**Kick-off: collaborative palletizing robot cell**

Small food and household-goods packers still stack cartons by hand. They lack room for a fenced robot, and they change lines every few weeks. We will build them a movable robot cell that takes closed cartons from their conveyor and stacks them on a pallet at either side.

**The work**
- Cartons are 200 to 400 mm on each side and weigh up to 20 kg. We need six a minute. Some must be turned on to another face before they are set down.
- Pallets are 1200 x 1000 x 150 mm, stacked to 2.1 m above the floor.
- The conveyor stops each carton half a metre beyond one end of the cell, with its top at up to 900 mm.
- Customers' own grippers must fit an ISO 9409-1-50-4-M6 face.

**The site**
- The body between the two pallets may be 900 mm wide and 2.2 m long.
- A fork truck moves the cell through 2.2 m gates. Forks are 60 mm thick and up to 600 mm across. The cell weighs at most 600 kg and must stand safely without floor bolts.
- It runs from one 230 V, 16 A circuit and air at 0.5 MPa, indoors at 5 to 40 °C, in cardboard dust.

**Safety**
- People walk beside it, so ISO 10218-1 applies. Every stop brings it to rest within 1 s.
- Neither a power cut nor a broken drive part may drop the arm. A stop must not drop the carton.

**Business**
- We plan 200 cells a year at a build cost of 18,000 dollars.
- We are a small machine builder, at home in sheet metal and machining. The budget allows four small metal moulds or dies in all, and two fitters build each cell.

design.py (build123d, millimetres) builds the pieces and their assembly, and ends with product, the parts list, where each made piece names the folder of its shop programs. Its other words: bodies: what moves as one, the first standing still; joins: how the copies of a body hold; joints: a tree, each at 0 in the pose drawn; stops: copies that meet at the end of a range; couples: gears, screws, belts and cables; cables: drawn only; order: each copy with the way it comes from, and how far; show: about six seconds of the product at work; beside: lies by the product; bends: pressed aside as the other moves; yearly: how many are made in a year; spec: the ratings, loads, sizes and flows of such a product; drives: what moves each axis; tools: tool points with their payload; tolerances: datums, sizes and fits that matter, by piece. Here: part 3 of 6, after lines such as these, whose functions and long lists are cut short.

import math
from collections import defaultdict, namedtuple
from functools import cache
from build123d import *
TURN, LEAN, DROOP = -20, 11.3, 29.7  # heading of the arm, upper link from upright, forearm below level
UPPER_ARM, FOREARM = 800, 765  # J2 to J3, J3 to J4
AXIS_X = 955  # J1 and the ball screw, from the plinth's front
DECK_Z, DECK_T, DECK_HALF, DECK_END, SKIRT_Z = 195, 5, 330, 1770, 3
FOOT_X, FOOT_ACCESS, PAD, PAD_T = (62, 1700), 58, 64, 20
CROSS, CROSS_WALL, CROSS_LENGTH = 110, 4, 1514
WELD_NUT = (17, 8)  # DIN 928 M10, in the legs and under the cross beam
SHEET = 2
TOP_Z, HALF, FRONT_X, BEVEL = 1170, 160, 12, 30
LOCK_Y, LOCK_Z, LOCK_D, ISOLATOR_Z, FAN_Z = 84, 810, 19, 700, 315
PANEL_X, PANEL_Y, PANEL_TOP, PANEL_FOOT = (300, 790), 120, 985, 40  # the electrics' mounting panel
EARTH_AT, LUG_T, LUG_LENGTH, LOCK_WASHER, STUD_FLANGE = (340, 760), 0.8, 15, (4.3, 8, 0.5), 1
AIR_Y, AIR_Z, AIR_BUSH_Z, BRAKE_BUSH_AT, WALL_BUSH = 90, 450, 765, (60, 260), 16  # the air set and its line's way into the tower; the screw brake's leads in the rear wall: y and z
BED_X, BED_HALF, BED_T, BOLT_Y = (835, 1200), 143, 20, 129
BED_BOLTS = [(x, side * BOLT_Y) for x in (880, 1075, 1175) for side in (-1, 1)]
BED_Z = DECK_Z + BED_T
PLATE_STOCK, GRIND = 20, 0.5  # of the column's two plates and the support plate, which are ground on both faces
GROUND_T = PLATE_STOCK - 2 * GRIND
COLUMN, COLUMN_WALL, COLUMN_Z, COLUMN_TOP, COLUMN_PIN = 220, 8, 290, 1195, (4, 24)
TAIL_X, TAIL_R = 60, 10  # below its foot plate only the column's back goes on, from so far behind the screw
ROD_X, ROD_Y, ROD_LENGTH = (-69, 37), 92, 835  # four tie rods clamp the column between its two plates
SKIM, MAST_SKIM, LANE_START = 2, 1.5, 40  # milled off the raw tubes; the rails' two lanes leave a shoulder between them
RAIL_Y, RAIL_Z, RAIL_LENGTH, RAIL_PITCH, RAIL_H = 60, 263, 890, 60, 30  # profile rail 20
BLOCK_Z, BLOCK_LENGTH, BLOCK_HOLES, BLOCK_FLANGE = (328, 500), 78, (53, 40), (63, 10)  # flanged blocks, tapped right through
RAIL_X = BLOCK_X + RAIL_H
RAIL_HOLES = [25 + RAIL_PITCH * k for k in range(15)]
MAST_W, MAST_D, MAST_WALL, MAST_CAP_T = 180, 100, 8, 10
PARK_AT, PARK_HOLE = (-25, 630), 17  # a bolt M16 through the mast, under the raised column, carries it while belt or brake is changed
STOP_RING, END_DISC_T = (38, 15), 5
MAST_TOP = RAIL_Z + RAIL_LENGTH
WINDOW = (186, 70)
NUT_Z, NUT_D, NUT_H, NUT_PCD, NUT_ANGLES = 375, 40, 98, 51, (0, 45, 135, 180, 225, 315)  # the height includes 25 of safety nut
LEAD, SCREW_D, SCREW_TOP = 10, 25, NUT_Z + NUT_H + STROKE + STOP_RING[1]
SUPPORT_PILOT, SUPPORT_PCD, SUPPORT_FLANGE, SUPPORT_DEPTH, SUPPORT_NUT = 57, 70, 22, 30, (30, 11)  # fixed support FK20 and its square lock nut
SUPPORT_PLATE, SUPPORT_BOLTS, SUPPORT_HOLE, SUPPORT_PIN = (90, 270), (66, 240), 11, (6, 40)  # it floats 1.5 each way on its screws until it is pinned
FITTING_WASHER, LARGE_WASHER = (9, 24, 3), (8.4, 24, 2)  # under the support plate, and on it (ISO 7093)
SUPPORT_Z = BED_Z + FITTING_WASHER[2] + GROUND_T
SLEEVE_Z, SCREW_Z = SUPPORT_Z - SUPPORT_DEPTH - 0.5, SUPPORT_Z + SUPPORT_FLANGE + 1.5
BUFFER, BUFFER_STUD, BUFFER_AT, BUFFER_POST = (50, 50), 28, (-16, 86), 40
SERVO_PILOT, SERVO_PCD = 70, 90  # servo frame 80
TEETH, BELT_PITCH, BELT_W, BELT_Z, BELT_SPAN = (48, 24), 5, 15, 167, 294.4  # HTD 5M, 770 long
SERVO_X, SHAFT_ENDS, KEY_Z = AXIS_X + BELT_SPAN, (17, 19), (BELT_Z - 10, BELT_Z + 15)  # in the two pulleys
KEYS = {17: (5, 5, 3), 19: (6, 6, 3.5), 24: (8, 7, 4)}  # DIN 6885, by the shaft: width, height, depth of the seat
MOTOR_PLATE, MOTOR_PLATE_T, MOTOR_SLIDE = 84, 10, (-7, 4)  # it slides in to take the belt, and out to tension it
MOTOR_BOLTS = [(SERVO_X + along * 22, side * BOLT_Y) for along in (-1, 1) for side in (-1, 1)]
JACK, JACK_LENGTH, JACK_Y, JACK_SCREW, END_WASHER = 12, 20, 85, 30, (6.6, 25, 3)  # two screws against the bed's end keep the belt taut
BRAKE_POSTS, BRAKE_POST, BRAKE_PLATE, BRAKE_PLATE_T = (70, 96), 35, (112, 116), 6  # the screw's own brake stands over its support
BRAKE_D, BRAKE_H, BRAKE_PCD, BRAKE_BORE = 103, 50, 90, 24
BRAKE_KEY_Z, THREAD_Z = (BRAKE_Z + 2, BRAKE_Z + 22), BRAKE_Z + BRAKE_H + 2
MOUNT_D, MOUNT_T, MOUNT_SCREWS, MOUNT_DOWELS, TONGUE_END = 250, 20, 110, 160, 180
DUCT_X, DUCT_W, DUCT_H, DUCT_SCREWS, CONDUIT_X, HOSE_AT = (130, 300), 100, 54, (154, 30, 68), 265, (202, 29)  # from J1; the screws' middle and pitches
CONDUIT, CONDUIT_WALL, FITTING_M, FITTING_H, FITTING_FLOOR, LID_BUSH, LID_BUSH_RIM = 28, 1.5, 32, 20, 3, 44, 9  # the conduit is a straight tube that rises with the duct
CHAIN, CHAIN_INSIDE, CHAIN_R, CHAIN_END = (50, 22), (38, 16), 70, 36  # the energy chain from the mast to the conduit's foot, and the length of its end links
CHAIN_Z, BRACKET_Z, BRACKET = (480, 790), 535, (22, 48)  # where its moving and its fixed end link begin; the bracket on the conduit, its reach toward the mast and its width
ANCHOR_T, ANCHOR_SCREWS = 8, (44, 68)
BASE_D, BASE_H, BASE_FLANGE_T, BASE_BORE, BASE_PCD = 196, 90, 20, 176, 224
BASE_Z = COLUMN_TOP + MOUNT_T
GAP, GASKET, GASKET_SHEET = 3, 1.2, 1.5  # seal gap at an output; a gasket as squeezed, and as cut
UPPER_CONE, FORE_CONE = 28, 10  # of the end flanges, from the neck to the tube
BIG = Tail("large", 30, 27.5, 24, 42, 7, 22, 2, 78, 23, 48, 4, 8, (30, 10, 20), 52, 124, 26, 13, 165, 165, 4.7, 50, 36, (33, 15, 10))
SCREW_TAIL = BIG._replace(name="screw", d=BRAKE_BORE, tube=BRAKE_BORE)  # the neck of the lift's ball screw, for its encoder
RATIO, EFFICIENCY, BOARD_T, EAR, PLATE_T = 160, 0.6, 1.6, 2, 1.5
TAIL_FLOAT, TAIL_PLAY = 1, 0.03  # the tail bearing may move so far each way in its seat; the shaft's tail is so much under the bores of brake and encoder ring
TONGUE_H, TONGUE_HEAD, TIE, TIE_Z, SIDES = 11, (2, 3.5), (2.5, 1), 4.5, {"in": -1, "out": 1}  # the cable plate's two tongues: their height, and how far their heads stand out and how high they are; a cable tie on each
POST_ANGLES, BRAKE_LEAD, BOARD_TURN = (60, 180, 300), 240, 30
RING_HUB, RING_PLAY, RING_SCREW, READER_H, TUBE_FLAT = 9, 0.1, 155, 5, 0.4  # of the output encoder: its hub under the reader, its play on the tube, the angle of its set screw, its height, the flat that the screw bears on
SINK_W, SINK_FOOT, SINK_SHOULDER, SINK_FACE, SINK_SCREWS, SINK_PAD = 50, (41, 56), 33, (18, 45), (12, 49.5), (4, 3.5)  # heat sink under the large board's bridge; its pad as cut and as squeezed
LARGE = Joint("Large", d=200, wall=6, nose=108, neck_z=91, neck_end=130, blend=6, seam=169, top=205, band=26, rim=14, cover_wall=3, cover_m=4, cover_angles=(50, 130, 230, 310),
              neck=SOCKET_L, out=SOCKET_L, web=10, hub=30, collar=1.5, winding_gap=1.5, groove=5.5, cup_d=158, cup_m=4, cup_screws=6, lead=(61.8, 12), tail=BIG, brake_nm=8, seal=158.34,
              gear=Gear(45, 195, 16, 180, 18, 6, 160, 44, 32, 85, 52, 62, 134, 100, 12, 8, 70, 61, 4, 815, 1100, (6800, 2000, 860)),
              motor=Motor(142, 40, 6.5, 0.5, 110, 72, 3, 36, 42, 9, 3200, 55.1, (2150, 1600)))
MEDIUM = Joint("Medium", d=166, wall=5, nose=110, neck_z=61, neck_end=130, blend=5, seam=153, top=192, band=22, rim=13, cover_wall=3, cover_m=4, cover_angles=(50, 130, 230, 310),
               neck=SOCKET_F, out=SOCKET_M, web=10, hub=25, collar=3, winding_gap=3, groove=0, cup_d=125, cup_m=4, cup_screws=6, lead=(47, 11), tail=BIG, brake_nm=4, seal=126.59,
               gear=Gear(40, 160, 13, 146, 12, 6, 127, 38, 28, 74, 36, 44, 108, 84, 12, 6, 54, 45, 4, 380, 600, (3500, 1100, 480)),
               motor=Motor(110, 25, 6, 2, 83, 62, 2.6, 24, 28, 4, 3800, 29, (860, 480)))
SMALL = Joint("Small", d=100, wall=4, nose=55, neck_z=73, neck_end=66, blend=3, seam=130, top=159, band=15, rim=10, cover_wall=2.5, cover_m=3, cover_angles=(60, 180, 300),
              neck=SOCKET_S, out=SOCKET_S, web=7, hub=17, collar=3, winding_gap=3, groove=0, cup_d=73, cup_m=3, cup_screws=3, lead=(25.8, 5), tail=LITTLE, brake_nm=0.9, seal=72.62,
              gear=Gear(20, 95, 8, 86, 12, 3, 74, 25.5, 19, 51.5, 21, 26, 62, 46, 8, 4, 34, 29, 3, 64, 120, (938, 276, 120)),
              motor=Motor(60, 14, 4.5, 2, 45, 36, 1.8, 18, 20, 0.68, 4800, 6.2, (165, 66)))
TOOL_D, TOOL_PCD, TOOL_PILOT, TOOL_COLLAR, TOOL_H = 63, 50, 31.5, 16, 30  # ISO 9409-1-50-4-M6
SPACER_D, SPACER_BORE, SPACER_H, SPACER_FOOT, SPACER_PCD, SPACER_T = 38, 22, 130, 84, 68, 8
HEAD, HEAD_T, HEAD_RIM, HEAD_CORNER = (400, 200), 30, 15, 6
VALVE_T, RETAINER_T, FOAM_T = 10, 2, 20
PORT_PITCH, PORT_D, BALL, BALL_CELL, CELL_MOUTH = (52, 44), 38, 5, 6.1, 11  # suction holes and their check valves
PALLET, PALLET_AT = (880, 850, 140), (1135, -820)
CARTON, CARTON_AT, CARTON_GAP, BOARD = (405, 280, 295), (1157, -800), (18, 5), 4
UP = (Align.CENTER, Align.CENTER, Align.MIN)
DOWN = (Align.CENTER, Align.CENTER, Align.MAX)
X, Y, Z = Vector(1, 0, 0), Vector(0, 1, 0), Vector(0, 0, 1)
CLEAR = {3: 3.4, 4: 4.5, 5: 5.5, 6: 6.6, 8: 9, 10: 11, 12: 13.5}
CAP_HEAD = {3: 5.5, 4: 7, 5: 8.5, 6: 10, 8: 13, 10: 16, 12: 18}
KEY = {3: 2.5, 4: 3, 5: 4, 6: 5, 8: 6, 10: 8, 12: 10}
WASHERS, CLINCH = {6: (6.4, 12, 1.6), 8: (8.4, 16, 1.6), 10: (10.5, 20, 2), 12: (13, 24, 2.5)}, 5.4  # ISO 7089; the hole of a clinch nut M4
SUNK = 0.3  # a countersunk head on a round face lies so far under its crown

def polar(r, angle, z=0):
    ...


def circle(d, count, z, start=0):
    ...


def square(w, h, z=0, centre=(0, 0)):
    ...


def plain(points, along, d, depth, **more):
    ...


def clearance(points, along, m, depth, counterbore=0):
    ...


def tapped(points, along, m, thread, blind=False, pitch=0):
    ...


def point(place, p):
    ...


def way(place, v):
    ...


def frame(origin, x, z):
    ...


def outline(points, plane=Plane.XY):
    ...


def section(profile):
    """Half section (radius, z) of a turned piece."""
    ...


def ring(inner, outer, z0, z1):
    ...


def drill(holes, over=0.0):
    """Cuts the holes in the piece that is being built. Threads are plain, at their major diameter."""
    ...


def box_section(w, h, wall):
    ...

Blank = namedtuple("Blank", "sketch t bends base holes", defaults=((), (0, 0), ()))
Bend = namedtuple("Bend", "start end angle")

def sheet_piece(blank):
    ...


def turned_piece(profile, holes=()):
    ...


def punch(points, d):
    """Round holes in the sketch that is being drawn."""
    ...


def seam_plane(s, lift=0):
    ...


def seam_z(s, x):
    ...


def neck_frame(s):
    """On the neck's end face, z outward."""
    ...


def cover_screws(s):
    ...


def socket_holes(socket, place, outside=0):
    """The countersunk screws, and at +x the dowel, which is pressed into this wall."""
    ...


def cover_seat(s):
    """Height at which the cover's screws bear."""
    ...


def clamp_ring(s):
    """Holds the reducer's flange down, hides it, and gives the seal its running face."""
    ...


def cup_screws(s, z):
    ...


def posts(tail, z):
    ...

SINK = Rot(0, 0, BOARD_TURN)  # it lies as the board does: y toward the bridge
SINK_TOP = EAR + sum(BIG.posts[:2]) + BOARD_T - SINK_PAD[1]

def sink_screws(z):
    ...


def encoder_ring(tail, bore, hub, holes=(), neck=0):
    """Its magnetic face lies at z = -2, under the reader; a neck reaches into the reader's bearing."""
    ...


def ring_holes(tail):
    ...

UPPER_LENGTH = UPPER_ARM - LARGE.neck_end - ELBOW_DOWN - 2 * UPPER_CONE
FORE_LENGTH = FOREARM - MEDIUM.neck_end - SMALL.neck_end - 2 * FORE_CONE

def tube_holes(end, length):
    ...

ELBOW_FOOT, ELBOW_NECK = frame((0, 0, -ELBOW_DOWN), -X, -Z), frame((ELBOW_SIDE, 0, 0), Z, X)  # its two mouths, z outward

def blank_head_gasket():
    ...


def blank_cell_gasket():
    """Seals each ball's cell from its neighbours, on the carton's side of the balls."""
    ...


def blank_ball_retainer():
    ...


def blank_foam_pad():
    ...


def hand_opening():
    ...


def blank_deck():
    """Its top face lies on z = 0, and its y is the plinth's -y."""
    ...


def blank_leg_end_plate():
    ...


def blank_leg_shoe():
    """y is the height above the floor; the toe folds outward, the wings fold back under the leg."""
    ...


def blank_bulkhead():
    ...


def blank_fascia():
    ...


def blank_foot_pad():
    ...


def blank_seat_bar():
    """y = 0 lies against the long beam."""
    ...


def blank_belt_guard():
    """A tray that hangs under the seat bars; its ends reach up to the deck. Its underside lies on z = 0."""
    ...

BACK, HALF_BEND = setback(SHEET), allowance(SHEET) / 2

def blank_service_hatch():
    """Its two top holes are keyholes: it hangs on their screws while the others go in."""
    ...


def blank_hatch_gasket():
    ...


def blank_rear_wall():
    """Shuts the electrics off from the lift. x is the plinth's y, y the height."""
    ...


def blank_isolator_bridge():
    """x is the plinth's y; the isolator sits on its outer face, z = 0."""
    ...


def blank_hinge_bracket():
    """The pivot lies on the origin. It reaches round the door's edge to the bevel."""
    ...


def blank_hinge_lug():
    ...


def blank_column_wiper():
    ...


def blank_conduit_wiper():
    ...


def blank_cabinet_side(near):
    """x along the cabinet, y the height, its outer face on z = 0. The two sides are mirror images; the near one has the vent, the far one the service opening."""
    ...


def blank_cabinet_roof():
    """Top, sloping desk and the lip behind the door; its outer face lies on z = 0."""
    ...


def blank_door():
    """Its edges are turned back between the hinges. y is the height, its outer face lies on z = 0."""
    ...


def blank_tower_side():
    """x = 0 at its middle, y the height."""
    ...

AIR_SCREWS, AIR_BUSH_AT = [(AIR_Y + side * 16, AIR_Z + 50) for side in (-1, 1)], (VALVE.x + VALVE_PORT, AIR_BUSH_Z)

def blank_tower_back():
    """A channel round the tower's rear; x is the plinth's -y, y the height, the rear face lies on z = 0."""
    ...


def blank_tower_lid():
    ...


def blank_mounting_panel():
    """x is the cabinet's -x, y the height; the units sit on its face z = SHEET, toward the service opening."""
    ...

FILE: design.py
def make_isolator_handle():
    with BuildPart() as plate:
        Box(66, 66, 8, align=UP)
        fillet(plate.edges().filter_by(Axis.Z), 6)
        revolve(section([(8, -16), (11, -16), (11, 0), (0, 0), (0, -8), (5, -8)]), Axis.Z)
    return plate.part


def make_isolator_knob():
    with BuildPart() as knob:
        revolve(section([(0, 8), (27, 8), (27, 16), (16, 24), (0, 24)]), Axis.Z)
        with BuildSketch(Plane.XY.offset(16)):
            SlotOverall(62, 16)
        extrude(amount=28, taper=4)
    return knob.part


def make_panel_nut(d):
    with BuildPart() as nut:
        with BuildSketch():
            RegularPolygon(d / 2 + 3, 6, major_radius=False)
        extrude(amount=4)
        Hole(d / 2)
    return nut.part


LOCK_CORE, LOCK_DEPTH, CAM_T = 12, 15, 3


def make_cam_lock():
    r = LOCK_CORE / 2 + 0.05
    return turned_piece([(r, 1 - LOCK_DEPTH), (LOCK_D / 2, 1 - LOCK_DEPTH), (LOCK_D / 2, 0), (12, 0), (12, 3, 1.5), (r + 1.5, 3), (r + 1.5, 1), (r, 1)])


def lock_core_holes():
    return tapped([Z * (0.3 - LOCK_DEPTH - CAM_T)], Z, 4, 8)


def make_lock_core():
    r = LOCK_CORE / 2
    with BuildPart() as core:
        revolve(section([(0, -LOCK_DEPTH), (r, -LOCK_DEPTH), (r, 1), (r + 1.4, 1), (r + 1.4, 3), (0, 3)]), Axis.Z)
        with Locations((0, 0, -LOCK_DEPTH)):
            Box(7, 7, CAM_T - 0.3, align=DOWN)
        with Locations((0, 0, 3)):
            Box(2, 9, 8, mode=Mode.SUBTRACT)
        drill(lock_core_holes())
    return core.part


def make_lock_cam():
    """Cranked; its tongue, at +y, lies behind the roof's lip, and its two ramps draw the door in."""
    tongue, back = -2 * SHEET, -LOCK_DEPTH - CAM_T
    with BuildPart() as cam:
        extrude(outline([(-9, back), (15 + CAM_T, back, 1.5), (15 + CAM_T, tongue - CAM_T), (34, tongue - CAM_T), (34, tongue, 1), (15, tongue, 1.5), (15, -LOCK_DEPTH), (-9, -LOCK_DEPTH)], Plane.YZ), 9, both=True)
        for side in (-1, 1):
            extrude(outline([(side * 3, tongue), (side * 9, tongue - 2), (side * 9, tongue)], Plane.XZ), -40, dir=-Y, mode=Mode.SUBTRACT)
        Box(7.1, 7.1, 60, mode=Mode.SUBTRACT)
    return cam.part


def make_gland():
    with BuildPart() as gland:
        with BuildSketch():
            RegularPolygon(12, 6, major_radius=False)
        extrude(amount=6)
        revolve(section([(0, -9), (10, -9), (10, 8), (12, 8), (12, 24, 3), (0, 24)]), Axis.Z)
        Hole(7)
    return gland.part


def make_conduit_fitting(bore):
    r = FITTING_M / 2
    return turned_piece([(r - 3.5, -11, 0.5), (r, -11, 0.5), (r, 0), (r + 3, 0), (r + 3, FITTING_H, 1), (bore / 2, FITTING_H, 0.5), (bore / 2, FITTING_FLOOR), (r - 3.5, FITTING_FLOOR)])


def make_pallet_sensor():
    return turned_piece([(0, -48), (9, -48), (9, 0), (12, 0), (12, 3, 1), (0, 3)])


def make_air_set():
    """Filter and regulator on their bracket; z = 0 on the wall, y upright, the inlet at +x and the outlet at -x."""
    with BuildPart() as unit:
        with Locations((0, 22, 0)):
            Box(50, 74, 3, align=UP)
        Box(42, 36, 48, align=UP)
        with Locations(Pos(0, 0, 27) * Rot(90, 0, 0)):
            Cylinder(17, 105, align=UP)
            Cylinder(14, 40, align=DOWN)
        drill(clearance([(y - AIR_Y, z - AIR_Z, 3) for y, z in AIR_SCREWS], -Z, 4, 3) + plain([(-21, 0, 27)], X, 10.2, 16) + plain([(21, 0, 27)], -X, 12, 16))
    return unit.part


# ================================================================ lift: all below the column's top
def support_pins(z):
    return circle(SUPPORT_BOLTS[1], 2, z, 90)

def blank_lift_bed():
    """x = 0 on the ball screw."""
    with BuildSketch() as bed:
        with Locations((BED_X[0] - AXIS_X, 0)):
            RectangleRounded(BED_X[1] - BED_X[0], 2 * BED_HALF, 10, align=(Align.MIN, Align.CENTER))
        with Locations((-AXIS_X, 0)):
            add(hand_opening(), mode=Mode.SUBTRACT)
    holes = (clearance([(x - AXIS_X, y, BED_T) for x, y in BED_BOLTS], -Z, 12, BED_T) + tapped(square(*SUPPORT_BOLTS, BED_T), -Z, 8, BED_T)
             + plain(support_pins(BED_T), -Z, SUPPORT_PIN[0] - 0.02, BED_T, ream=True))
    return Blank(bed.sketch, BED_T, holes=holes)


def make_lift_bed():
    return sheet_piece(blank_lift_bed())


GROUND_TOP = PLATE_STOCK - GRIND


def ground_plate(blank, bore=0, mouth=GROUND_TOP):
    """Ground on both faces; its bore has a chamfer on the face at the height mouth."""
    r, inward = bore / 2, 1 if mouth == GRIND else -1
    with BuildPart() as plate:
        extrude(Pos(0, 0, GRIND) * blank.sketch, blank.t - 2 * GRIND)
        if bore:
            revolve(section([(0, mouth), (r + 0.8, mouth), (r, mouth + 0.8 * inward), (r, mouth + inward * blank.t), (0, mouth + inward * blank.t)]), Axis.Z, mode=Mode.SUBTRACT)
        if blank.holes:
            drill(blank.holes)
    return plate.part


def buffer_places(z):
    return [Vector(BUFFER_AT[0], side * BUFFER_AT[1], z) for side in (-1, 1)]


def blank_support_plate():
    """Bridges the bed's opening, and carries the screw's support, its brake and the buffers."""
    with BuildSketch() as plate:
        RectangleRounded(*SUPPORT_PLATE, 8)
        punch([(0, 0)], SUPPORT_PILOT - 4)
    holes = (tapped(circle(SUPPORT_PCD, 4, GROUND_TOP, 45) + square(*BRAKE_POSTS, GROUND_TOP), -Z, 6, GROUND_T) + plain(square(*SUPPORT_BOLTS, GROUND_TOP), -Z, SUPPORT_HOLE, GROUND_T)
             + clearance(buffer_places(GROUND_TOP), -Z, 10, GROUND_T) + plain(support_pins(GROUND_TOP), -Z, SUPPORT_PIN[0] + 0.02, GROUND_T, ream=True))
    return Blank(plate.sketch, PLATE_STOCK, holes=holes)


def make_support_plate():
    return ground_plate(blank_support_plate(), SUPPORT_PILOT)


def blank_fitting_washer():
    """The four are ground to suit, so that the support stands square to the rails."""
    bore, d, t = FITTING_WASHER
    with BuildSketch() as washer:
        Circle(d / 2)
        punch([(0, 0)], bore)
    return Blank(washer.sketch, t + 2 * GRIND)


def make_fitting_washer():
    return ground_plate(blank_fitting_washer())


POST_H = NUT_Z - BUFFER[1] - SUPPORT_Z


def buffer_post_holes():
    return tapped([Z * POST_H], -Z, 10, BUFFER_STUD + 2, blind=True) + tapped([Z * 0], Z, 10, 20, blind=True)


def make_buffer_post():
    with BuildPart() as post:
        Cylinder(BUFFER_POST / 2, POST_H, align=UP)
        drill(buffer_post_holes())
    return post.part


def jack_holes():
    return tapped([(JACK / 2, 0, JACK_LENGTH / 2)], -X, 6, JACK)


def make_jack_block():
    with BuildPart() as block:
        Box(JACK, JACK, JACK_LENGTH, align=UP)
        drill(jack_holes())
    return block.part


def brake_screws(z):
    return circle(BRAKE_PCD, 3, z, 60)


def reader_screws(z):
    return circle(2 * SCREW_TAIL.post_r, 3, z)


def blank_brake_plate():
    """The brake stands on it, and the encoder's reader hangs under it."""
    with BuildSketch() as plate:
        RectangleRounded(*BRAKE_PLATE, 8)
        punch([(0, 0)], BRAKE_BORE + 8)
        punch(square(*BRAKE_POSTS), CLEAR[6])
    return Blank(plate.sketch, BRAKE_PLATE_T, holes=tapped(brake_screws(0), Z, 5, BRAKE_PLATE_T) + tapped(reader_screws(0), Z, SCREW_TAIL.m, BRAKE_PLATE_T))


def make_screw_brake_body():
    """Friction flange, armature and magnet, as one"""
    r = BRAKE_D / 2
    return turned_piece([(21, 0), (r, 0, 0.5), (r, BRAKE_H, 1.5), (21, BRAKE_H, 1), (21, 15.2), (40, 15.2), (40, 6), (21, 6)], clearance(brake_screws(BRAKE_H), -Z, 5, BRAKE_H))


def make_screw_brake_disc():
    with BuildPart() as disc:
        revolve(section([(BRAKE_BORE / 2, 1, 0.5), (20, 1), (20, 6.2), (38.5, 6.2), (38.5, 15), (20, 15), (20, 24), (BRAKE_BORE / 2, 24, 0.5)]), Axis.Z)
        keyway(BRAKE_BORE)
    return disc.part


def make_screw_encoder_ring():
    return encoder_ring(SCREW_TAIL, SCREW_TAIL.tube + RING_PLAY, RING_HUB, ring_holes(SCREW_TAIL))


def blank_motor_plate():
    """x = 0 on the motor."""
    with BuildSketch() as plate:
        RectangleRounded(MOTOR_PLATE, 2 * BED_HALF, 5)
        punch([(0, 0)], SERVO_PILOT + 0.5)
        with Locations(*[(x - SERVO_X - sum(MOTOR_SLIDE) / 2, y) for x, y in MOTOR_BOLTS]):
            SlotCenterToCenter(MOTOR_SLIDE[1] - MOTOR_SLIDE[0], CLEAR[8], mode=Mode.SUBTRACT)
    return Blank(plate.sketch, MOTOR_PLATE_T, holes=tapped(circle(SERVO_PCD, 4, 0, 45), Z, 6, MOTOR_PLATE_T))


LANE_W = 63
LANE_Y = RAIL_Y - 10 + LANE_W / 2


def mast_holes():
    return tapped([(RAIL_Z - BED_Z + z, side * RAIL_Y, MAST_D / 2 - MAST_SKIM) for z in RAIL_HOLES for side in (-1, 1)], -Z, 5, MAST_WALL - MAST_SKIM)


def mast_cross_holes():
    """For the parking bolt, in both walls, and for the chain's anchor, in the back."""
    y, z = PARK_AT
    return ([h for side in (-1, 1) for h in plain([(z - BED_Z, y, side * MAST_D / 2)], -Z * side, PARK_HOLE, MAST_WALL)]
            + tapped([(CHAIN_Z[1] + CHAIN_END / 2 - BED_Z, y, -MAST_D / 2) for y in ANCHOR_SCREWS], Z, 6, MAST_WALL))


def make_mast():
    """Lies along x, with the rails' face up. Each rail butts on the shoulder of its lane."""
    length = MAST_TOP - BED_Z
    with BuildPart() as mast:
        extrude(Plane.YZ * box_section(MAST_W, MAST_D, MAST_WALL), length)
        with BuildSketch(Plane.XY.offset(MAST_D / 2)):
            with Locations(*[(LANE_START + length / 2, side * LANE_Y) for side in (-1, 1)]):
                SlotCenterToCenter(length, LANE_W)
        extrude(amount=-MAST_SKIM, mode=Mode.SUBTRACT)
        drill(mast_holes() + mast_cross_holes())
    return mast.part


MAST_X = RAIL_X - MAST_SKIM + MAST_D / 2
CHAIN_X, DROP_X = MAST_X + MAST_D / 2 + ANCHOR_T + CHAIN[0] / 2, AXIS_X + CONDUIT_X
CONDUIT_LENGTH = BASE_Z - BRACKET_Z - 2 * FITTING_FLOOR


def blank_mast_cap():
    with BuildSketch() as cap:
        RectangleRounded(MAST_D - 6, MAST_W - 6, 13)
        punch([(0, 0)], 40)
    return Blank(cap.sketch, MAST_CAP_T)


def chain_end_holes():
    return tapped([(-CHAIN[0] / 2, 0, CHAIN_END * k / 4) for k in (1, 3)], X, 4, (CHAIN[0] - CHAIN_INSIDE[0]) / 2)


def make_chain_end():
    """An end link of the energy chain; it is screwed on by its side at -x."""
    with BuildPart() as link:
        with BuildSketch():
            RectangleRounded(*CHAIN, 2)
            RectangleRounded(*CHAIN_INSIDE, 2, mode=Mode.SUBTRACT)
        extrude(amount=CHAIN_END)
        drill(chain_end_holes())
    return link.part


def blank_chain_anchor():
    """Lies on the mast's back. x is the plinth's y, y the height above the fixed end link's foot."""
    near, far = ANCHOR_SCREWS[0] - 12, 2 * CHAIN_R + CHAIN[1] / 2
    with BuildSketch() as bar:
        with Locations((near, 0)):
            RectangleRounded(far - near, CHAIN_END, 4, align=(Align.MIN, Align.MIN))
    holes = clearance([(y, CHAIN_END / 2, 0) for y in ANCHOR_SCREWS], Z, 6, ANCHOR_T) + clearance([(2 * CHAIN_R, h.at.Z, 0) for h in chain_end_holes()], Z, 4, ANCHOR_T)
    return Blank(bar.sketch, ANCHOR_T, holes=holes)


def blank_chain_bracket():
    """Hangs on the conduit's foot, with its upper face on z = 0; its leg takes the chain's moving end."""
    (reach, w), line = BRACKET, CHAIN_X + CHAIN[0] / 2 + SHEET - DROP_X - BACK
    flat = lambda z: line + BRACKET_Z - z - BACK
    with BuildSketch() as bracket:
        with Locations((-reach, 0)):
            RectangleRounded(reach + flat(CHAIN_Z[0]), w, 5, align=(Align.MIN, Align.CENTER))
        punch([(0, 0)], FITTING_M + 0.5)
        punch([(flat(CHAIN_Z[0] + h.at.Z), 0) for h in chain_end_holes()], CLEAR[4])
    return Blank(bracket.sketch, SHEET, [Bend((line, -w / 2), (line, w / 2), 90)], (0, w / 2 - 3))


def make_conduit():
    return turned_piece([(CONDUIT / 2 - CONDUIT_WALL, 0), (CONDUIT / 2, 0), (CONDUIT / 2, CONDUIT_LENGTH), (CONDUIT / 2 - CONDUIT_WALL, CONDUIT_LENGTH)])


def blank_end_disc():
    with BuildSketch() as disc:
        Circle(STOP_RING[0] / 2)
        punch([(0, 0)], CLEAR[8])
    return Blank(disc.sketch, END_DISC_T)


def make_stop_ring():
    """Drawn as sold: it grips the ball screw."""
    return turned_piece([(SCREW_D / 2 - 0.25, 0), (STOP_RING[0] / 2, 0, 1), (STOP_RING[0] / 2, STOP_RING[1], 1), (SCREW_D / 2 - 0.25, STOP_RING[1])])


COLUMN_LENGTH, LEDGE = COLUMN_TOP - GROUND_T - COLUMN_Z, NUT_Z + GROUND_T - COLUMN_Z
BLOCK_SEAT = BLOCK_Z[1] + BLOCK_LENGTH / 2 + 10 - COLUMN_Z


def column_holes():
    centres = [(z - COLUMN_Z, side * RAIL_Y) for z in BLOCK_Z for side in (-1, 1)]
    return clearance([p for c in centres for p in square(*BLOCK_HOLES[::-1], COLUMN / 2 - SKIM, c)], -Z, 6, COLUMN_WALL - SKIM)


def column_pins(z):
    return circle(COLUMN - COLUMN_WALL, 2, z, 90)


def column_pin_holes():
    return plain([p + X * COLUMN_LENGTH for p in column_pins(0)], -X, COLUMN_PIN[0] - 0.02, COLUMN_PIN[1] / 2 + 2, blind=True, ream=True)


def make_column():
    """Lies along x, with the blocks' seat up. Nothing is welded to it, so its seat, its top and the ledge for its foot plate stay as they are milled. The window lets a driver reach the upper blocks' screws."""
    with BuildPart() as column:
        extrude(Plane.YZ * box_section(COLUMN, COLUMN, COLUMN_WALL), COLUMN_LENGTH)
        with Locations((0, 0, COLUMN / 2 - SKIM)):
            Box(2 * BLOCK_SEAT, COLUMN, SKIM, align=UP, mode=Mode.SUBTRACT)
        with BuildSketch(Plane.XZ):
            with Locations((LEDGE, TAIL_X)):
                RectangleRounded(2 * LEDGE, COLUMN, TAIL_R, align=(Align.MAX, Align.MAX))
        extrude(amount=COLUMN, both=True, mode=Mode.SUBTRACT)
        with BuildSketch(Plane.XY.offset(-COLUMN / 2)):
            with Locations((BLOCK_Z[1] - COLUMN_Z, 0)):
                RectangleRounded(WINDOW[1], WINDOW[0], 10)
        extrude(amount=COLUMN_WALL, mode=Mode.SUBTRACT)
        drill(column_holes() + column_pin_holes())
    return column.part


def nut_screws(z):
    return [polar(NUT_PCD / 2, a, z) for a in NUT_ANGLES]


def tie_rods(z):
    return [Vector(x, side * ROD_Y, z) for x in ROD_X for side in (-1, 1)]


def blank_column_foot():
    """Lies under the column's ledge, on the ball nut's flange."""
    with BuildSketch() as plate:
        with Locations((-COLUMN / 2, 0)):
            RectangleRounded(COLUMN / 2 + TAIL_X - TAIL_R - 1, COLUMN, 8, align=(Align.MIN, Align.CENTER))
        punch([(0, 0)], NUT_D - 4)
    return Blank(plate.sketch, PLATE_STOCK, holes=tapped(nut_screws(GRIND), Z, 6, GROUND_T) + clearance(tie_rods(GRIND), Z, 12, GROUND_T))


def blank_column_head():
    with BuildSketch() as plate:
        RectangleRounded(COLUMN, COLUMN, 2 * COLUMN_WALL)
    holes = (tapped(square(MOUNT_SCREWS, MOUNT_SCREWS, GROUND_TOP) + tie_rods(GROUND_TOP), -Z, 12, GROUND_T) + pin_pair(MOUNT_DOWELS, GROUND_TOP, GROUND_T)
             + plain(column_pins(GROUND_TOP), -Z, COLUMN_PIN[0] + 0.02, GROUND_T, ream=True))
    return Blank(plate.sketch, PLATE_STOCK, holes=holes)


def make_tie_rod():
    return turned_piece([(0, -ROD_LENGTH), (6, -ROD_LENGTH, 1), (6, 0, 1), (0, 0)])


def pin_pair(span, z, depth):
    """For a pressed dowel and a diamond pin."""
    return [h for p, d in zip(circle(span, 2, z, 90), (7.98, 8.02)) for h in plain([p], -Z, d, depth, ream=True)]


def duct_screws(z):
    return square(*DUCT_SCREWS[1:], z, (DUCT_SCREWS[0], 0))


def blank_mounting_plate():
    with BuildSketch() as plate:
        Circle(MOUNT_D / 2)
        with Locations((TONGUE_END / 2, 0)):
            RectangleRounded(TONGUE_END, DUCT_W - 10, 10)
    holes = (clearance(square(MOUNT_SCREWS, MOUNT_SCREWS, MOUNT_T), -Z, 12, MOUNT_T, counterbore=10) + tapped(circle(BASE_PCD, 4, MOUNT_T, 45), -Z, 12, MOUNT_T)
             + pin_pair(BASE_PCD, MOUNT_T, MOUNT_T) + plain(circle(MOUNT_DOWELS, 2, MOUNT_T, 90), -Z, 8.02, MOUNT_T, ream=True) + tapped(duct_screws(MOUNT_T), -Z, 5, 12, blind=True))
    return Blank(plate.sketch, MOUNT_T, holes=holes)


def blank_cable_duct():
    (x0, x1), line = DUCT_X, DUCT_W / 2 - BACK
    edge, end, inner = line + DUCT_H - BACK, x1 - BACK, line - HALF_BEND - 1
    stop = end - HALF_BEND - 1
    half = [(x0, edge, 3), (stop, edge), (stop, inner), (end + DUCT_H - BACK, inner)]
    with BuildSketch() as duct:
        add(outline(half + [(p[0], -p[1], *p[2:]) for p in half[::-1]]))
        punch(duct_screws(0), CLEAR[5])
        punch([(CONDUIT_X, 0), (HOSE_AT[0], line + HOSE_AT[1] - BACK)], FITTING_M + 0.5)
    return Blank(duct.sketch, SHEET, [Bend((x0, side * line), (stop, side * line), 90) for side in (-1, 1)] + [Bend((end, -inner), (end, inner), 90)], (x0 + 80, 0))


def rail_holes():
    return plain([(z, 0, 17.5) for z in RAIL_HOLES], -Z, 6, 17.5, bore=9.5, bore_depth=8.5)


def rail_section(play=0):
    half = [(10, 0), (10, 7), (7.3, 9.5), (7.3, 11), (10, 13.5), (10, 16), (8.5, 17.5)]
    half = [(y + play, z + play * (z > 15)) for y, z in half]
    return outline(half + [(-y, z) for y, z in half[::-1]], Plane.YZ)


def make_rail():
    with BuildPart() as rail:
        extrude(rail_section(), RAIL_LENGTH)
        drill(rail_holes())
    return rail.part


def block_holes():
    return tapped(square(*BLOCK_HOLES[::-1], RAIL_H), -Z, 6, BLOCK_FLANGE[1])


def make_rail_block():
    with BuildPart() as block:
        with Locations((0, 0, RAIL_H)):
            Box(50.5, 42, RAIL_H - 4.6, align=DOWN)
            Box(50.5, *BLOCK_FLANGE, align=DOWN)
        with Locations((0, 0, RAIL_H - 0.6)):  # end caps and wipers
            Box(BLOCK_LENGTH, 41, RAIL_H - 5.2, align=DOWN)
        extrude(rail_section(0.05), BLOCK_LENGTH, both=True, mode=Mode.SUBTRACT)
        drill(block_holes())
    return block.part


def make_buffer():
    d, h = BUFFER
    return turned_piece([(0, -BUFFER_STUD), (5, -BUFFER_STUD, 0.8), (5, 0), (d / 2, 0), (d / 2, h, 1.5), (0, h)])


def key_on(d, z0, z1, mode=Mode.ADD):
    """A parallel key, or its seat, at +x of a shaft."""
    w, h, seat = KEYS[d]
    with BuildSketch(Plane.YZ.offset(d / 2 - seat)) as key:
        with Locations((0, (z0 + z1) / 2)):
            SlotOverall(z1 - z0, w, rotation=90)
    return extrude(key.sketch, h, mode=mode)


def keyway(d):
    """Right through the hub that is being built."""
    w, h, seat = KEYS[d]
    add(Pos(0, -w / 2, -40) * Solid.make_box(d / 2 - seat + h + 0.3, w, 80), mode=Mode.SUBTRACT)


def make_parallel_key(d, span):
    with BuildPart() as key:
        key_on(d, *span)
    return key.part


SCREW_END = BELT_Z - 12


def screw_end_holes():
    return tapped([Z * SCREW_TOP], -Z, 8, 18) + tapped([Z * SCREW_END], Z, 6, 16)


def make_ball_screw():
    """z is the height above the floor. From below: the pulley's seat, the support's, the neck for encoder and brake, and the thread, which is drawn plain."""
    r, shoulder, neck = SHAFT_ENDS[0] / 2, BELT_Z + BELT_W + 2, (BRAKE_BORE - TAIL_PLAY) / 2
    with BuildPart() as screw:
        revolve(section([(0, SCREW_END), (r, SCREW_END, 0.5), (r, shoulder), (10, shoulder, 0.5), (10, SCREW_Z), (neck, SCREW_Z, 0.3), (neck, THREAD_Z), (SCREW_D / 2, THREAD_Z), (SCREW_D / 2, SCREW_TOP, 1), (0, SCREW_TOP)]), Axis.Z)
        key_on(SHAFT_ENDS[0], *KEY_Z, mode=Mode.SUBTRACT)
        key_on(BRAKE_BORE, *BRAKE_KEY_Z, mode=Mode.SUBTRACT)
        drill(screw_end_holes())
    return screw.part


def make_ball_nut():
    """z = 0 where its flange bears on the column. Its upper end is a safety nut, whose thread runs clear in the screw's until the balls fail. They are drawn as one"""
    with BuildPart() as nut:
        revolve(section([(SCREW_D / 2 + 0.05, -12), (31, -12), (31, 0), (NUT_D / 2, 0), (NUT_D / 2, NUT_H, 1), (SCREW_D / 2 + 0.05, NUT_H)]), Axis.Z)
        Box(70, 48, 200, mode=Mode.INTERSECT)
        drill(clearance(nut_screws(-12), Z, 6, 12))
    return nut.part


def make_screw_support():
    """Fixed support FK20, with two angular contact bearings; z = 0 on its plate."""
    with BuildPart() as support:
        with BuildSketch():
            RectangleRounded(68, 68, 10)
        extrude(amount=SUPPORT_FLANGE)
        Cylinder(SUPPORT_PILOT / 2 - 0.02, SUPPORT_DEPTH, align=DOWN)
        Hole(15.05)
        drill(clearance(circle(SUPPORT_PCD, 4, SUPPORT_FLANGE, 45), -Z, 6, SUPPORT_FLANGE, counterbore=10))
    return support.part


def make_support_sleeve():
    """The bearings' inner rings and spacers, clamped against the screw's shoulder."""
    with BuildPart() as sleeve:
        revolve(ring(20, 30, SLEEVE_Z - SUPPORT_Z, SCREW_Z - SUPPORT_Z), Axis.Z)
    return sleeve.part


def make_shaft_lock_nut():
    """It lies in the bed's opening, where an open spanner takes it."""
    across, height = SUPPORT_NUT
    with BuildPart() as nut:
        Box(across, across, height, align=UP)
        chamfer(nut.edges().filter_by(Axis.Z), 3)
        Hole(10)
    return nut.part


def make_servo_case():
    """Frame 80; z = 0 on its plate, the shaft points down."""
    with BuildPart() as case:
        Box(80, 80, 140, align=UP)
        chamfer(case.edges().filter_by(Axis.Z), 4)
        with Locations((0, 0, 10)), PolarLocations(SERVO_PCD / 2 + 6, 4, 45):
            Box(26, 16, 131, align=UP, mode=Mode.SUBTRACT)
        with Locations((0, 0, 140)):  # brake and encoder
            Cylinder(34, 32, align=UP)
        with Locations((0, -46, 125)):  # plugs
            Box(36, 14, 24)
        Cylinder(SERVO_PILOT / 2 - 0.02, 3, align=DOWN)
        with Locations((0, 0, -3)):
            Cylinder(9.55, 43, align=UP, mode=Mode.SUBTRACT)
        drill(clearance(circle(SERVO_PCD, 4, 10, 45), -Z, 6, 10))
    return case.part


def servo_end_holes():
    return tapped([Z * -40], Z, 6, 16)


def make_servo_shaft():
    r = SHAFT_ENDS[1] / 2
    with BuildPart() as shaft:
        revolve(section([(0, -40), (r, -40, 0.5), (r, 39.9), (0, 39.9)]), Axis.Z)
        key_on(SHAFT_ENDS[1], -38, -13)
        drill(servo_end_holes())
    return shaft.part


def pulley_radius(teeth):
    return teeth * BELT_PITCH / math.tau - 0.57


def pulley_holes(teeth, bore):
    hub = min(pulley_radius(teeth), 20)
    return tapped([(0, hub, BELT_W + 7)], -Y, 5, hub - bore / 2 + 0.5)


def make_pulley(teeth, bore):
    """The belt lies from z = 0 to its width, the hub above it."""
    r = pulley_radius(teeth)
    hub = min(r, 20)
    with BuildPart() as pulley:
        with BuildSketch(Plane.XY.offset(-1)):
            Circle(r)
            with PolarLocations(r, teeth):
                SlotOverall(4.3, 3.1, mode=Mode.SUBTRACT)
        extrude(amount=BELT_W + 2)
        for z in (-2, BELT_W + 1):
            with Locations((0, 0, z)):
                Cylinder(r + 3.5, 1, align=UP)
        with Locations((0, 0, BELT_W + 2)):
            Cylinder(hub, 11 if teeth > 30 else 9, align=UP)
        Hole(bore / 2)
        keyway(bore)
        drill(pulley_holes(teeth, bore))
    return pulley.part


def make_belt():
    """Drawn by its back, on the pulleys' tips."""
    with BuildPart() as belt:
        for grow, mode in ((1.7, Mode.ADD), (0, Mode.SUBTRACT)):
            big, small = (pulley_radius(n) + grow for n in TEETH)
            angle = math.degrees(math.acos((big - small) / BELT_SPAN))
            a, b = polar(big, angle), polar(small, angle) + X * BELT_SPAN
            with BuildSketch():
                with BuildLine():
                    ThreePointArc(a, (-big, 0), (a.X, -a.Y))
                    Line((a.X, -a.Y), (b.X, -b.Y))
                    ThreePointArc((b.X, -b.Y), (BELT_SPAN + small, 0), b)
                    Line(b, a)
                make_face()
            extrude(amount=BELT_W, mode=mode)
    return belt.part


# ================================================================ the work
def make_pallet():
    length, width, height = PALLET
    with BuildPart() as pallet:
        with BuildSketch(Plane.XY.offset(height - 45)):
            RectangleRounded(length, width, 25)
        extrude(amount=45)
        for grow, depth, mode in ((0, height, Mode.ADD), (-10, height - 5, Mode.SUBTRACT)):  # nine hollow legs
            with BuildSketch(Plane.XY.offset(height)):
                with GridLocations(length / 2 - 78, width / 2 - 72, 3, 3):
                    RectangleRounded(112 + grow, 100 + grow, 30)
            extrude(amount=-depth, taper=5, mode=mode)
    return pallet.part


def make_carton():
    with BuildPart() as carton:
        Box(*CARTON, align=UP)
        fillet(carton.edges(), BOARD)
        with Locations((0, 0, BOARD)):
            Box(*[size - 2 * BOARD for size in CARTON], align=UP, mode=Mode.SUBTRACT)
        with Locations((0, 0, CARTON[2])):  # where the flaps meet
            Box(CARTON[0] - 4 * BOARD, 2, 3 * BOARD, mode=Mode.SUBTRACT)
    return carton.part


# ================================================================ standard parts
def socket_key(af, top, depth):
    with BuildSketch(Plane.XY.offset(top)) as key:
        RegularPolygon(af / 2, 6, major_radius=False)
    extrude(key.sketch, amount=-depth, mode=Mode.SUBTRACT)


def make_screw(standard, m, length):
    r, tip = m / 2, 0.1 * m
    head, top, af = {"ISO4762": ([(r, 0), (CAP_HEAD[m] / 2, 0), (CAP_HEAD[m] / 2, m, tip), (0, m)], m, KEY[m]),
                     "ISO7380": ([(r, 0), (0.95 * m, 0), (0.95 * m, 0.08 * m), (0.75 * m, 0.35 * m), (0.4 * m, 0.55 * m), (0, 0.55 * m)], 0.55 * m, round(1.25 * m) / 2),
                     "ISO10642": ([(r, -0.62 * m), (1.12 * m, 0), (0, 0)], 0, round(1.25 * m) / 2),
                     "ISO4026": ([(r, 0), (0, 0)], 0, m / 2)}[standard]
    with BuildPart() as screw:
        revolve(section([(0, -length), (r, -length, tip), *head]), Axis.Z)
        socket_key(af, top, 0.4 * m)
    return screw.part


def make_weld_nut():
    with BuildPart() as nut:
        Box(WELD_NUT[0], WELD_NUT[0], WELD_NUT[1], align=UP)
        Hole(5)
    return nut.part


def make_clinch_nut():
    return turned_piece([(2, -0.9), (CLINCH / 2, -0.9), (CLINCH / 2, 0), (3.95, 0), (3.95, 2), (2, 2)])


def make_washer(bore, d, t):
    return turned_piece([(bore / 2, 0), (d / 2, 0), (d / 2, t), (bore / 2, t)])


def make_earth_lug():
    """The wire is crimped into its barrel, at +y."""
    with BuildPart() as lug:
        with BuildSketch():
            Circle(4)
            Rectangle(4, 12, align=(Align.CENTER, Align.MIN))
            Circle(2.15, mode=Mode.SUBTRACT)
        extrude(amount=LUG_T)
        with BuildSketch(Plane.XZ.offset(-7)):
            with Locations((0, 2.6)):
                Circle(2.5)
        extrude(amount=-LUG_LENGTH + 7)
    return lug.part


def make_earth_stud():
    """Its flange is masked when the sheet is coated, and gives the lug a bare face."""
    return turned_piece([(0, 0), (5.5, 0), (5.5, STUD_FLANGE), (2, STUD_FLANGE), (2, STUD_FLANGE + 8, 0.4), (0, STUD_FLANGE + 8)])


def make_weld_bush():
    return turned_piece([(0, 0), (6, 0), (6, HALF - PANEL_Y - 2 * SHEET, 0.5), (0, HALF - PANEL_Y - 2 * SHEET)], weld_bush_holes())


def weld_bush_holes():
    return tapped([Z * (HALF - PANEL_Y - 2 * SHEET)], -Z, 5, 15)


def make_nut(m, across, height):
    with BuildPart() as nut:
        with BuildSketch():
            RegularPolygon(across / 2, 6, major_radius=False)
        extrude(amount=height)
        Hole(m / 2)
    return nut.part


def make_dowel(d, length):
    return turned_piece([(0, 0), (d / 2, 0, 0.5), (d / 2, length, 0.5), (0, length)])


def make_pull_dowel(d, length):
    """ISO 8735: a puller screws into its outer end."""
    with BuildPart() as pin:
        add(make_dowel(d, length))
        drill(tapped([Z * length], -Z, d - 2, 6))
    return pin.part


def make_diamond_pin():
    """Its head bears at +x and -x only, and so forgives the pitch between the two pins."""
    with BuildPart() as pin:
        add(make_dowel(8, 24))
        with Locations((0, 0, 12)), Locations(*[Rot(0, 0, angle) * Pos(4.5, 0) for angle in (55, 125, 235, 305)]):
            Box(3, 10, 12, align=UP, mode=Mode.SUBTRACT)
    return pin.part


def make_check_ball():
    with BuildPart() as ball:
        Sphere(BALL / 2)
    return ball.part


# ================================================================ the pieces that are cut and folded from their blanks
def make_plinth_deck():
    return sheet_piece(blank_deck())


def make_seat_bar():
    return sheet_piece(blank_seat_bar())


def make_bulkhead():
    return sheet_piece(blank_bulkhead())


def make_foot_pad():
    return sheet_piece(blank_foot_pad())


def make_plinth_fascia():
    return sheet_piece(blank_fascia())


def make_leg_end_plate():
    return sheet_piece(blank_leg_end_plate())


def make_leg_shoe():
    return sheet_piece(blank_leg_shoe())


def make_mast_cap():
    return sheet_piece(blank_mast_cap())


def make_column_foot_plate():
    return ground_plate(blank_column_foot(), NUT_D + 0.2, GRIND)


def make_column_head_plate():
    return ground_plate(blank_column_head())


def make_mounting_plate():
    return sheet_piece(blank_mounting_plate())


def make_cable_duct():
    return sheet_piece(blank_cable_duct())


def make_cabinet_roof():
    return sheet_piece(blank_cabinet_roof())


def make_cabinet_near_side():
    return sheet_piece(blank_cabinet_side(near=True))


def make_cabinet_far_side():
    return sheet_piece(blank_cabinet_side(near=False))


def make_door():
    return sheet_piece(blank_door())


def make_tower_side():
    return sheet_piece(blank_tower_side())


def make_tower_back():
    return sheet_piece(blank_tower_back())


def make_tower_lid():
    return sheet_piece(blank_tower_lid())


def make_mounting_panel():
    return sheet_piece(blank_mounting_panel())


def make_head_gasket():
    return sheet_piece(blank_head_gasket())


def make_cell_gasket():
    return sheet_piece(blank_cell_gasket())


def make_ball_retainer():
    return sheet_piece(blank_ball_retainer())


def make_foam_pad():
    return sheet_piece(blank_foam_pad())


def make_belt_guard():
    return sheet_piece(blank_belt_guard())


def make_motor_plate():
    return sheet_piece(blank_motor_plate())


def make_chain_anchor():
    return sheet_piece(blank_chain_anchor())


def make_chain_bracket():
    return sheet_piece(blank_chain_bracket())


def make_conduit_wiper():
    return sheet_piece(blank_conduit_wiper())


def make_end_disc():
    return sheet_piece(blank_end_disc())


def make_brake_plate():
    return sheet_piece(blank_brake_plate())


def make_rear_wall():
    return sheet_piece(blank_rear_wall())


def make_isolator_bridge():
    return sheet_piece(blank_isolator_bridge())


def make_hinge_bracket():
    return sheet_piece(blank_hinge_bracket())


def make_hinge_lug():
    return sheet_piece(blank_hinge_lug())


def make_hatch_gasket():
    return sheet_piece(blank_hatch_gasket())


def make_column_wiper():
    return sheet_piece(blank_column_wiper())


def make_service_hatch():
    return sheet_piece(blank_service_hatch())


# ================================================================ where each copy stands, what it moves with, and in which order it goes in
PLACES, BODIES, JOINS, SCREWS = defaultdict(list), defaultdict(list, frame=[]), [], {}
WORLD = Location()
SCREW_KINDS = {"ISO4762": "Cap screw", "ISO7380": "Button screw", "ISO10642": "Countersunk screw", "ISO4026": "Set screw"}
CAP, BUTTON, FLAT, GRUB = SCREW_KINDS


def put(piece, place, body="frame"):
    PLACES[piece].append(place)
    BODIES[body].append(name := f"{piece}-{len(PLACES[piece])}")
    return name


def numbers(v):
    return [round(c, 4) + 0.0 for c in v]


def step(copies, side=None, travel=0, place=WORLD):
    copies = [copies] if isinstance(copies, str) else list(copies)
    return {"put": copies, "from": numbers(way(place, side)), "travel": travel} if side else {"put": copies}


def aside(name, steps, side=None, travel=0, place=WORLD):
    """A group that is built on the bench, and then put in."""
    return [{"group": name, "steps": steps}, step("@" + name, side, travel, place)]


def join(kind, first, *others):
    JOINS.extend([first, other, kind] for other in others)


def screws(standard, m, length, points, along, place=WORLD, body="frame", lock="thread lock"):
    """Screws whose heads bear at the points; gives their step. All that move are locked."""
    SCREWS[piece := f"{SCREW_KINDS[standard]} M{m}x{length}" + f", {lock}" * (body != "frame")] = (standard, m, length)
    return step([put(piece, place * Location(Plane(Vector(p), z_dir=-along)), body) for p in points], -along, length + 3, place)


def on_washers(m, length, points, along, place=WORLD, body="frame"):
    washers = [put(f"Washer M{m}", place * Location(Plane(Vector(p), z_dir=-along)), body) for p in points]
    return [step(washers, -along, 5, place), screws(CAP, m, length, [Vector(p) - along * WASHERS[m][2] for p in points], along, place, body)]


def clinch_nuts(sheet, points, side, place=WORLD):
    """Pressed into a sheet from one side; the points lie on that face."""
    nuts = [put("Clinch nut", place * Location(Plane(Vector(p), z_dir=side))) for p in points]
    join("press", sheet, *nuts)
    return step(nuts, side, 3, place)

def earth_stud(sheet, place, body="frame"):
    """Gives two lists of steps: the stud, which is welded on before coating, and what goes on it after."""
    join("weld", stud := put("Earth stud", place, body), sheet)
    stack = ("Earth lug", STUD_FLANGE), ("Earth lock washer", STUD_FLANGE + LUG_T), ("Earth nut", STUD_FLANGE + LUG_T + LOCK_WASHER[2])
    return [step(stud, Z, 10, place)], [step(put(name, place * Pos(0, 0, z), body), Z, 12, place) for name, z in stack]


def screws_in(holes, standard, m, length, place=WORLD, body="frame"):
    return screws(standard, m, length, [h.at + h.along * (SUNK if h.cone else h.bore_depth) for h in holes], holes[0].along, place, body)


def screws_round(holes, m, length, place, body):
    return [screws_in([h], FLAT, m, length, place, body) for h in holes if h.cone]


def socket_dowel(socket, mouth, body, owner):
    """Pressed into the socket's wall on the bench: a joint has its zero set against it, and keeps it when it is changed."""
    d, reach = socket.pin
    join("press", owner, pin := put(f"Pull dowel {d}x{reach}", mouth * frame((socket.outside / 2 - SUNK - reach, 0, -socket.depth / 2), Z, X), body))
    return step(pin, X, 2 * reach, mouth)


def socket_screws(socket, mouth, body):
    return screws_round(socket_holes(socket, WORLD), socket.m, {6: 16, 5: 16, 4: 12}[socket.m], mouth, body)


def panel_part(piece, place, d=22, extra=(), body="frame"):
    """A part that goes through a panel, and the nut behind it."""
    parts = [put(name, place, body) for name in (piece, *extra)]
    return [step(parts, Z, 70, place), step(put(f"Panel nut M{d}", place * Pos(0, 0, -SHEET - 4), body), -Z, 60, place)]


def snap_bush(piece, owner, place):
    join("press", owner, bush := put(piece, place))
    return step(bush, Z, 10, place)


# ---------------------------------------------------------------- the axes
BASE = Pos(AXIS_X, 0, BASE_Z)
ARM = Pos(AXIS_X, 0, 0) * Rot(0, 0, TURN)  # x outward, y along the pitch axes
OUTWARD, ACROSS = way(ARM, X), way(ARM, Y)
FLIP = Rot(180, 0, 0)
MOUTH_1 = BASE * Pos(0, 0, BASE_H)
J1 = MOUTH_1 * Pos(0, 0, LARGE.gear.out) * Rot(0, 0, 90 + TURN)
MOUTH_2 = J1 * neck_frame(LARGE)
J2 = MOUTH_2 * Pos(0, 0, LARGE.gear.out) * Rot(0, 0, LEAN)
UPPER = J2 * neck_frame(LARGE)
UPPER_TOP = UPPER * Pos(0, 0, UPPER_LENGTH + 2 * UPPER_CONE) * FLIP
ELBOW = UPPER * Pos(0, 0, UPPER_ARM - LARGE.neck_end) * Rot(0, 0, 180)
MOUTH_3 = ELBOW * ELBOW_NECK
BEND = 90 + DROOP - LEAN
J3 = MOUTH_3 * Pos(0, 0, MEDIUM.gear.out) * Rot(0, 0, -BEND)
FORE = J3 * neck_frame(MEDIUM)
FORE_TIP = FORE * Pos(0, 0, FORE_LENGTH + 2 * FORE_CONE) * FLIP
J4 = FORE_TIP * neck_frame(SMALL).inverse()
MOUTH_4 = frame(point(J4, -Z * SMALL.gear.out), -OUTWARD, -ACROSS)
J5 = MOUTH_4 * neck_frame(SMALL).inverse()
MOUTH_5 = frame(point(J5, -Z * SMALL.gear.out), Z, -OUTWARD)
J6 = MOUTH_5 * neck_frame(SMALL).inverse()
MOUTH_6 = frame(point(J6, -Z * SMALL.gear.out), X, Z)
TOOL = MOUTH_6 * FLIP
SPACER = TOOL * Pos(0, 0, TOOL_H)
SUCKER = Pos(point(SPACER, Z * (SPACER_H + HEAD_T)))
CELL_Z = -2 * GASKET - VALVE_T
FOAM_Z = CELL_Z - RETAINER_T - FOAM_T

# Each range is that of the axis alone. The controller keeps the links off the tower and each other, and with the hose fitted it holds J1, J5 and J6 to what the hose allows
RobotAxis = namedtuple("RobotAxis", "name size place mouth case output moves axis drawn swing speed")  # case, output: the bodies on the reducer's two sides
AXES = [RobotAxis("J1", LARGE, J1, MOUTH_1, "shoulder", "carriage", "shoulder", Z, TURN, 180, 120),
        RobotAxis("J2", LARGE, J2, MOUTH_2, "upper arm", "shoulder", "upper arm", ACROSS, LEAN, 180, 120),
        RobotAxis("J3", MEDIUM, J3, MOUTH_3, "forearm", "upper arm", "forearm", ACROSS, BEND, 160, 140),
        RobotAxis("J4", SMALL, J4, MOUTH_4, "forearm", "wrist 1", "wrist 1", ACROSS, -DROOP, 180, 180),
        RobotAxis("J5", SMALL, J5, MOUTH_5, "wrist 1", "wrist 2", "wrist 2", OUTWARD, 0, 360, 180),
        RobotAxis("J6", SMALL, J6, MOUTH_6, "wrist 2", "tool", "tool", Z, -TURN, 360, 180)]
JOINTS, COUPLES, DRIVES = [], [], []


# ---------------------------------------------------------------- one joint, built on the bench
def joint_module(axis):
    s, here, case, output, spin = axis.size, axis.place, axis.case, axis.output, axis.name + " rotor"
    g, t, n, k = s.gear, s.tail, s.name, s.tail.name.capitalize()
    out = axis.mouth * Pos(0, 0, g.out)
    at, clocked = lambda z: here * Pos(0, 0, z), Rot(0, 0, RING_SCREW)
    up, down = (lambda copies, travel: step(copies, Z, travel, here)), (lambda copies, travel: step(copies, -Z, travel, here))

    def standoffs(length, z):
        return up([put(f"Standoff M{t.m}x{length}", here * Pos(p), case) for p in posts(t, z)], 12)

    gear = [put(n + " reducer case", here, case), put(n + " reducer output", out, output), put(n + " wave generator", here, spin)]
    shaft, rotor, stator = put(n + " rotor shaft", here, spin), put(n + " motor rotor", at(s.stack_z), spin), put(n + " motor stator", at(s.stack_z), case)
    cup, flange, tube = put(n + " stator cup", here, case), put(n + " output flange", out, output), put(n + " cable tube", at(s.tube_z) * clocked, output)
    bearing = [put(k + " tail bearing inner ring", at(s.bearing_z), spin), put(k + " tail bearing outer ring", at(s.bearing_z), case)]
    brake = [put(n + " brake body", at(s.cup_z), case), put(n + " brake disc", at(s.cup_z), spin)]
    counter = [put(k + " motor encoder ring", at(s.reader_z), spin), put(k + " motor encoder reader", at(s.reader_z), case)]
    absolute = [put(k + " output encoder ring", at(s.absolute_z) * clocked, output), put(k + " output encoder reader", at(s.absolute_z), case)]
    seal = put(n + " joint seal", axis.mouth, output)
    for pair in ((shaft, rotor), (cup, stator), (flange, tube), (shaft, counter[0])):
        join("glue", *pair)  # retaining compound
    join("press", shaft, bearing[0])
    join("press", flange, seal)  # stretched on, and held by its own tension
    drive = [step(gear), up(shaft, 10), screws(CAP, g.in_m, 5 * math.ceil((s.hub + g.in_m) / 5), circle(g.in_pcd, 6, s.hub_z), -Z, here, spin), up(rotor, 100),
             *aside(axis.name + " stator", [step(cup), down(stator, 60)], Z, 100, here),
             screws(CAP, s.cup_m, 5 * math.ceil((s.cup_z - g.depth + s.cup_m) / 5), cup_screws(s, s.cup_z), -Z, here, case),
             up(bearing, 50), up(brake, 40), standoffs(t.posts[0], s.cup_z + EAR), up(counter, 20), standoffs(t.posts[1], s.reader_z + BOARD_T),
             *aside(axis.name + " output", [step(flange), up(tube, 20)], -Z, 230, here),
             screws(CAP, g.out_m, {8: 25, 6: 20, 4: 12}[g.out_m], circle(g.out_pcd, g.out_screws, -g.out - s.web), Z, out, output)]
    if t is BIG:
        sink, pad = put("Heat sink", at(s.cup_z) * SINK, case), put("Thermal pad", at(s.cup_z + SINK_TOP + SINK_PAD[1] - SINK_PAD[0]) * SINK, case)
        join("glue", sink, pad)  # tacky
        drive += [up(sink, 50), screws(CAP, 4, 40, sink_screws(s.cup_z + SINK_SHOULDER), -Z, here * SINK, case), up(pad, 10)]
    plate, bush = put(k + " cable plate", at(s.plate_z), case), put(k + " tube bush", at(s.plate_z), case)
    join("press", plate, bush)
    drive += [up(put(k + " servo board", at(s.board_z) * Rot(0, 0, BOARD_TURN), case), 70), standoffs(t.posts[2], s.board_z + BOARD_T), up(absolute, 20),
              screws(GRUB, 3, 3, [ring_holes(t)[0].at - X * (TUBE_FLAT + RING_PLAY / 2)], -X, at(s.absolute_z) * clocked, output), *aside(axis.name + " cable plate", [step(plate), down(bush, 10)], Z, 10, here),
              screws(CAP, t.m, 12, posts(t, s.plate_z + PLATE_T), -Z, here, case)]
    steps = [step(housing := put(n + " joint housing", here, case)), socket_dowel(s.neck, here * neck_frame(s), case, housing), *aside(axis.name + " drive", drive, -Z, 200, here), down(put(n + " clamp ring", here, case), 70),
             screws_in(clamp_ring(s)[1], CAP, g.m, 5 * round((g.out - GAP + g.m - 0.5) / 5), here, case), down(seal, 30)]
    ties = [put(k + " cable tie", at(s.plate_z + TIE_Z) * Pos(t.tongue[0], side * t.tongue[1]), case) for side in SIDES.values()]
    join("tie", plate, *ties)
    closing = [{"put": ties, "in_place": "tied"}, up(put(n + " cover gasket", here * seam_plane(s, (GASKET - GASKET_SHEET) / 2).location, case), 30), up(put(n + " joint cover", here, case), 60)]
    by = {3: 5, 4: 10}[s.cover_m]  # steps of length, so that the large and the medium covers share their screws
    for length in sorted(set(lengths := [by * math.ceil((cover_seat(s) - seam_z(s, p.X) + 1.7 * s.cover_m) / by) for p in cover_screws(s)])):
        closing.append(screws(CAP, s.cover_m, length, [p + Z * cover_seat(s) for p, own in zip(cover_screws(s), lengths) if own == length], -Z, here, case, lock="nylon patch") | {"travel": length + 12})  # a liquid would crack the cover
    on, sense = (output, 1) if axis.moves == case else (case, -1)
    JOINTS.append({"name": axis.name, "type": "hinge", "on": on, "moves": axis.moves, "at": numbers(here.position), "axis": numbers(axis.axis), "range": [round(side * axis.swing - axis.drawn, 1) for side in (-1, 1)]})
    JOINTS.append({"name": spin, "type": "hinge", "on": case, "moves": spin, "at": numbers(here.position), "axis": numbers(axis.axis)})
    COUPLES.append({"follows": spin, "drive": axis.name, "ratio": sense * RATIO, "between": [gear[2], gear[1]], "unit": True})
    # rated: the lasting torque, within both the reducer's largest average and what the motor gives through it at its efficiency; peak: the drive's limit, within the reducer's for start and stop
    DRIVES.append({"joint": axis.name, "by": [stator, rotor], "rated": g.rated, "peak": g.peak, "speed": axis.speed, "brake": True})
    return (axis.name + " joint", steps), closing


def link(name, root, tip, ends, length, body):
    """A tube with a flange bonded and screwed into each end."""
    here = root * Pos(0, 0, ends[0][1].cone)
    tube, flanges = put(name + " tube", here, body), [put(piece, place, body) for (piece, _), place in zip(ends, (root, tip))]
    join("glue", tube, *flanges)
    return [step(tube), step(flanges[0], -Z, 50, root), step(flanges[1], -Z, 50, tip), *screws_round(tube_holes(ends[0][1], length), 5, 10, here, body)]


# ---------------------------------------------------------------- plinth
DECK_LUG = Pos(270, -70, DECK_Z)
STOP_NUT_Z = DECK_Z - CROSS - WELD_NUT[1]


def foot_steps(name, x, y, under):
    unit, nut = [put(piece, Pos(x, y, 0)) for piece in ("Levelling foot", "Foot sole")], put("Foot lock nut", Pos(x, y, under - PAD_T - 14.8))
    return aside(name, [step(unit), step(nut, Z, 60)], -Z, 120)
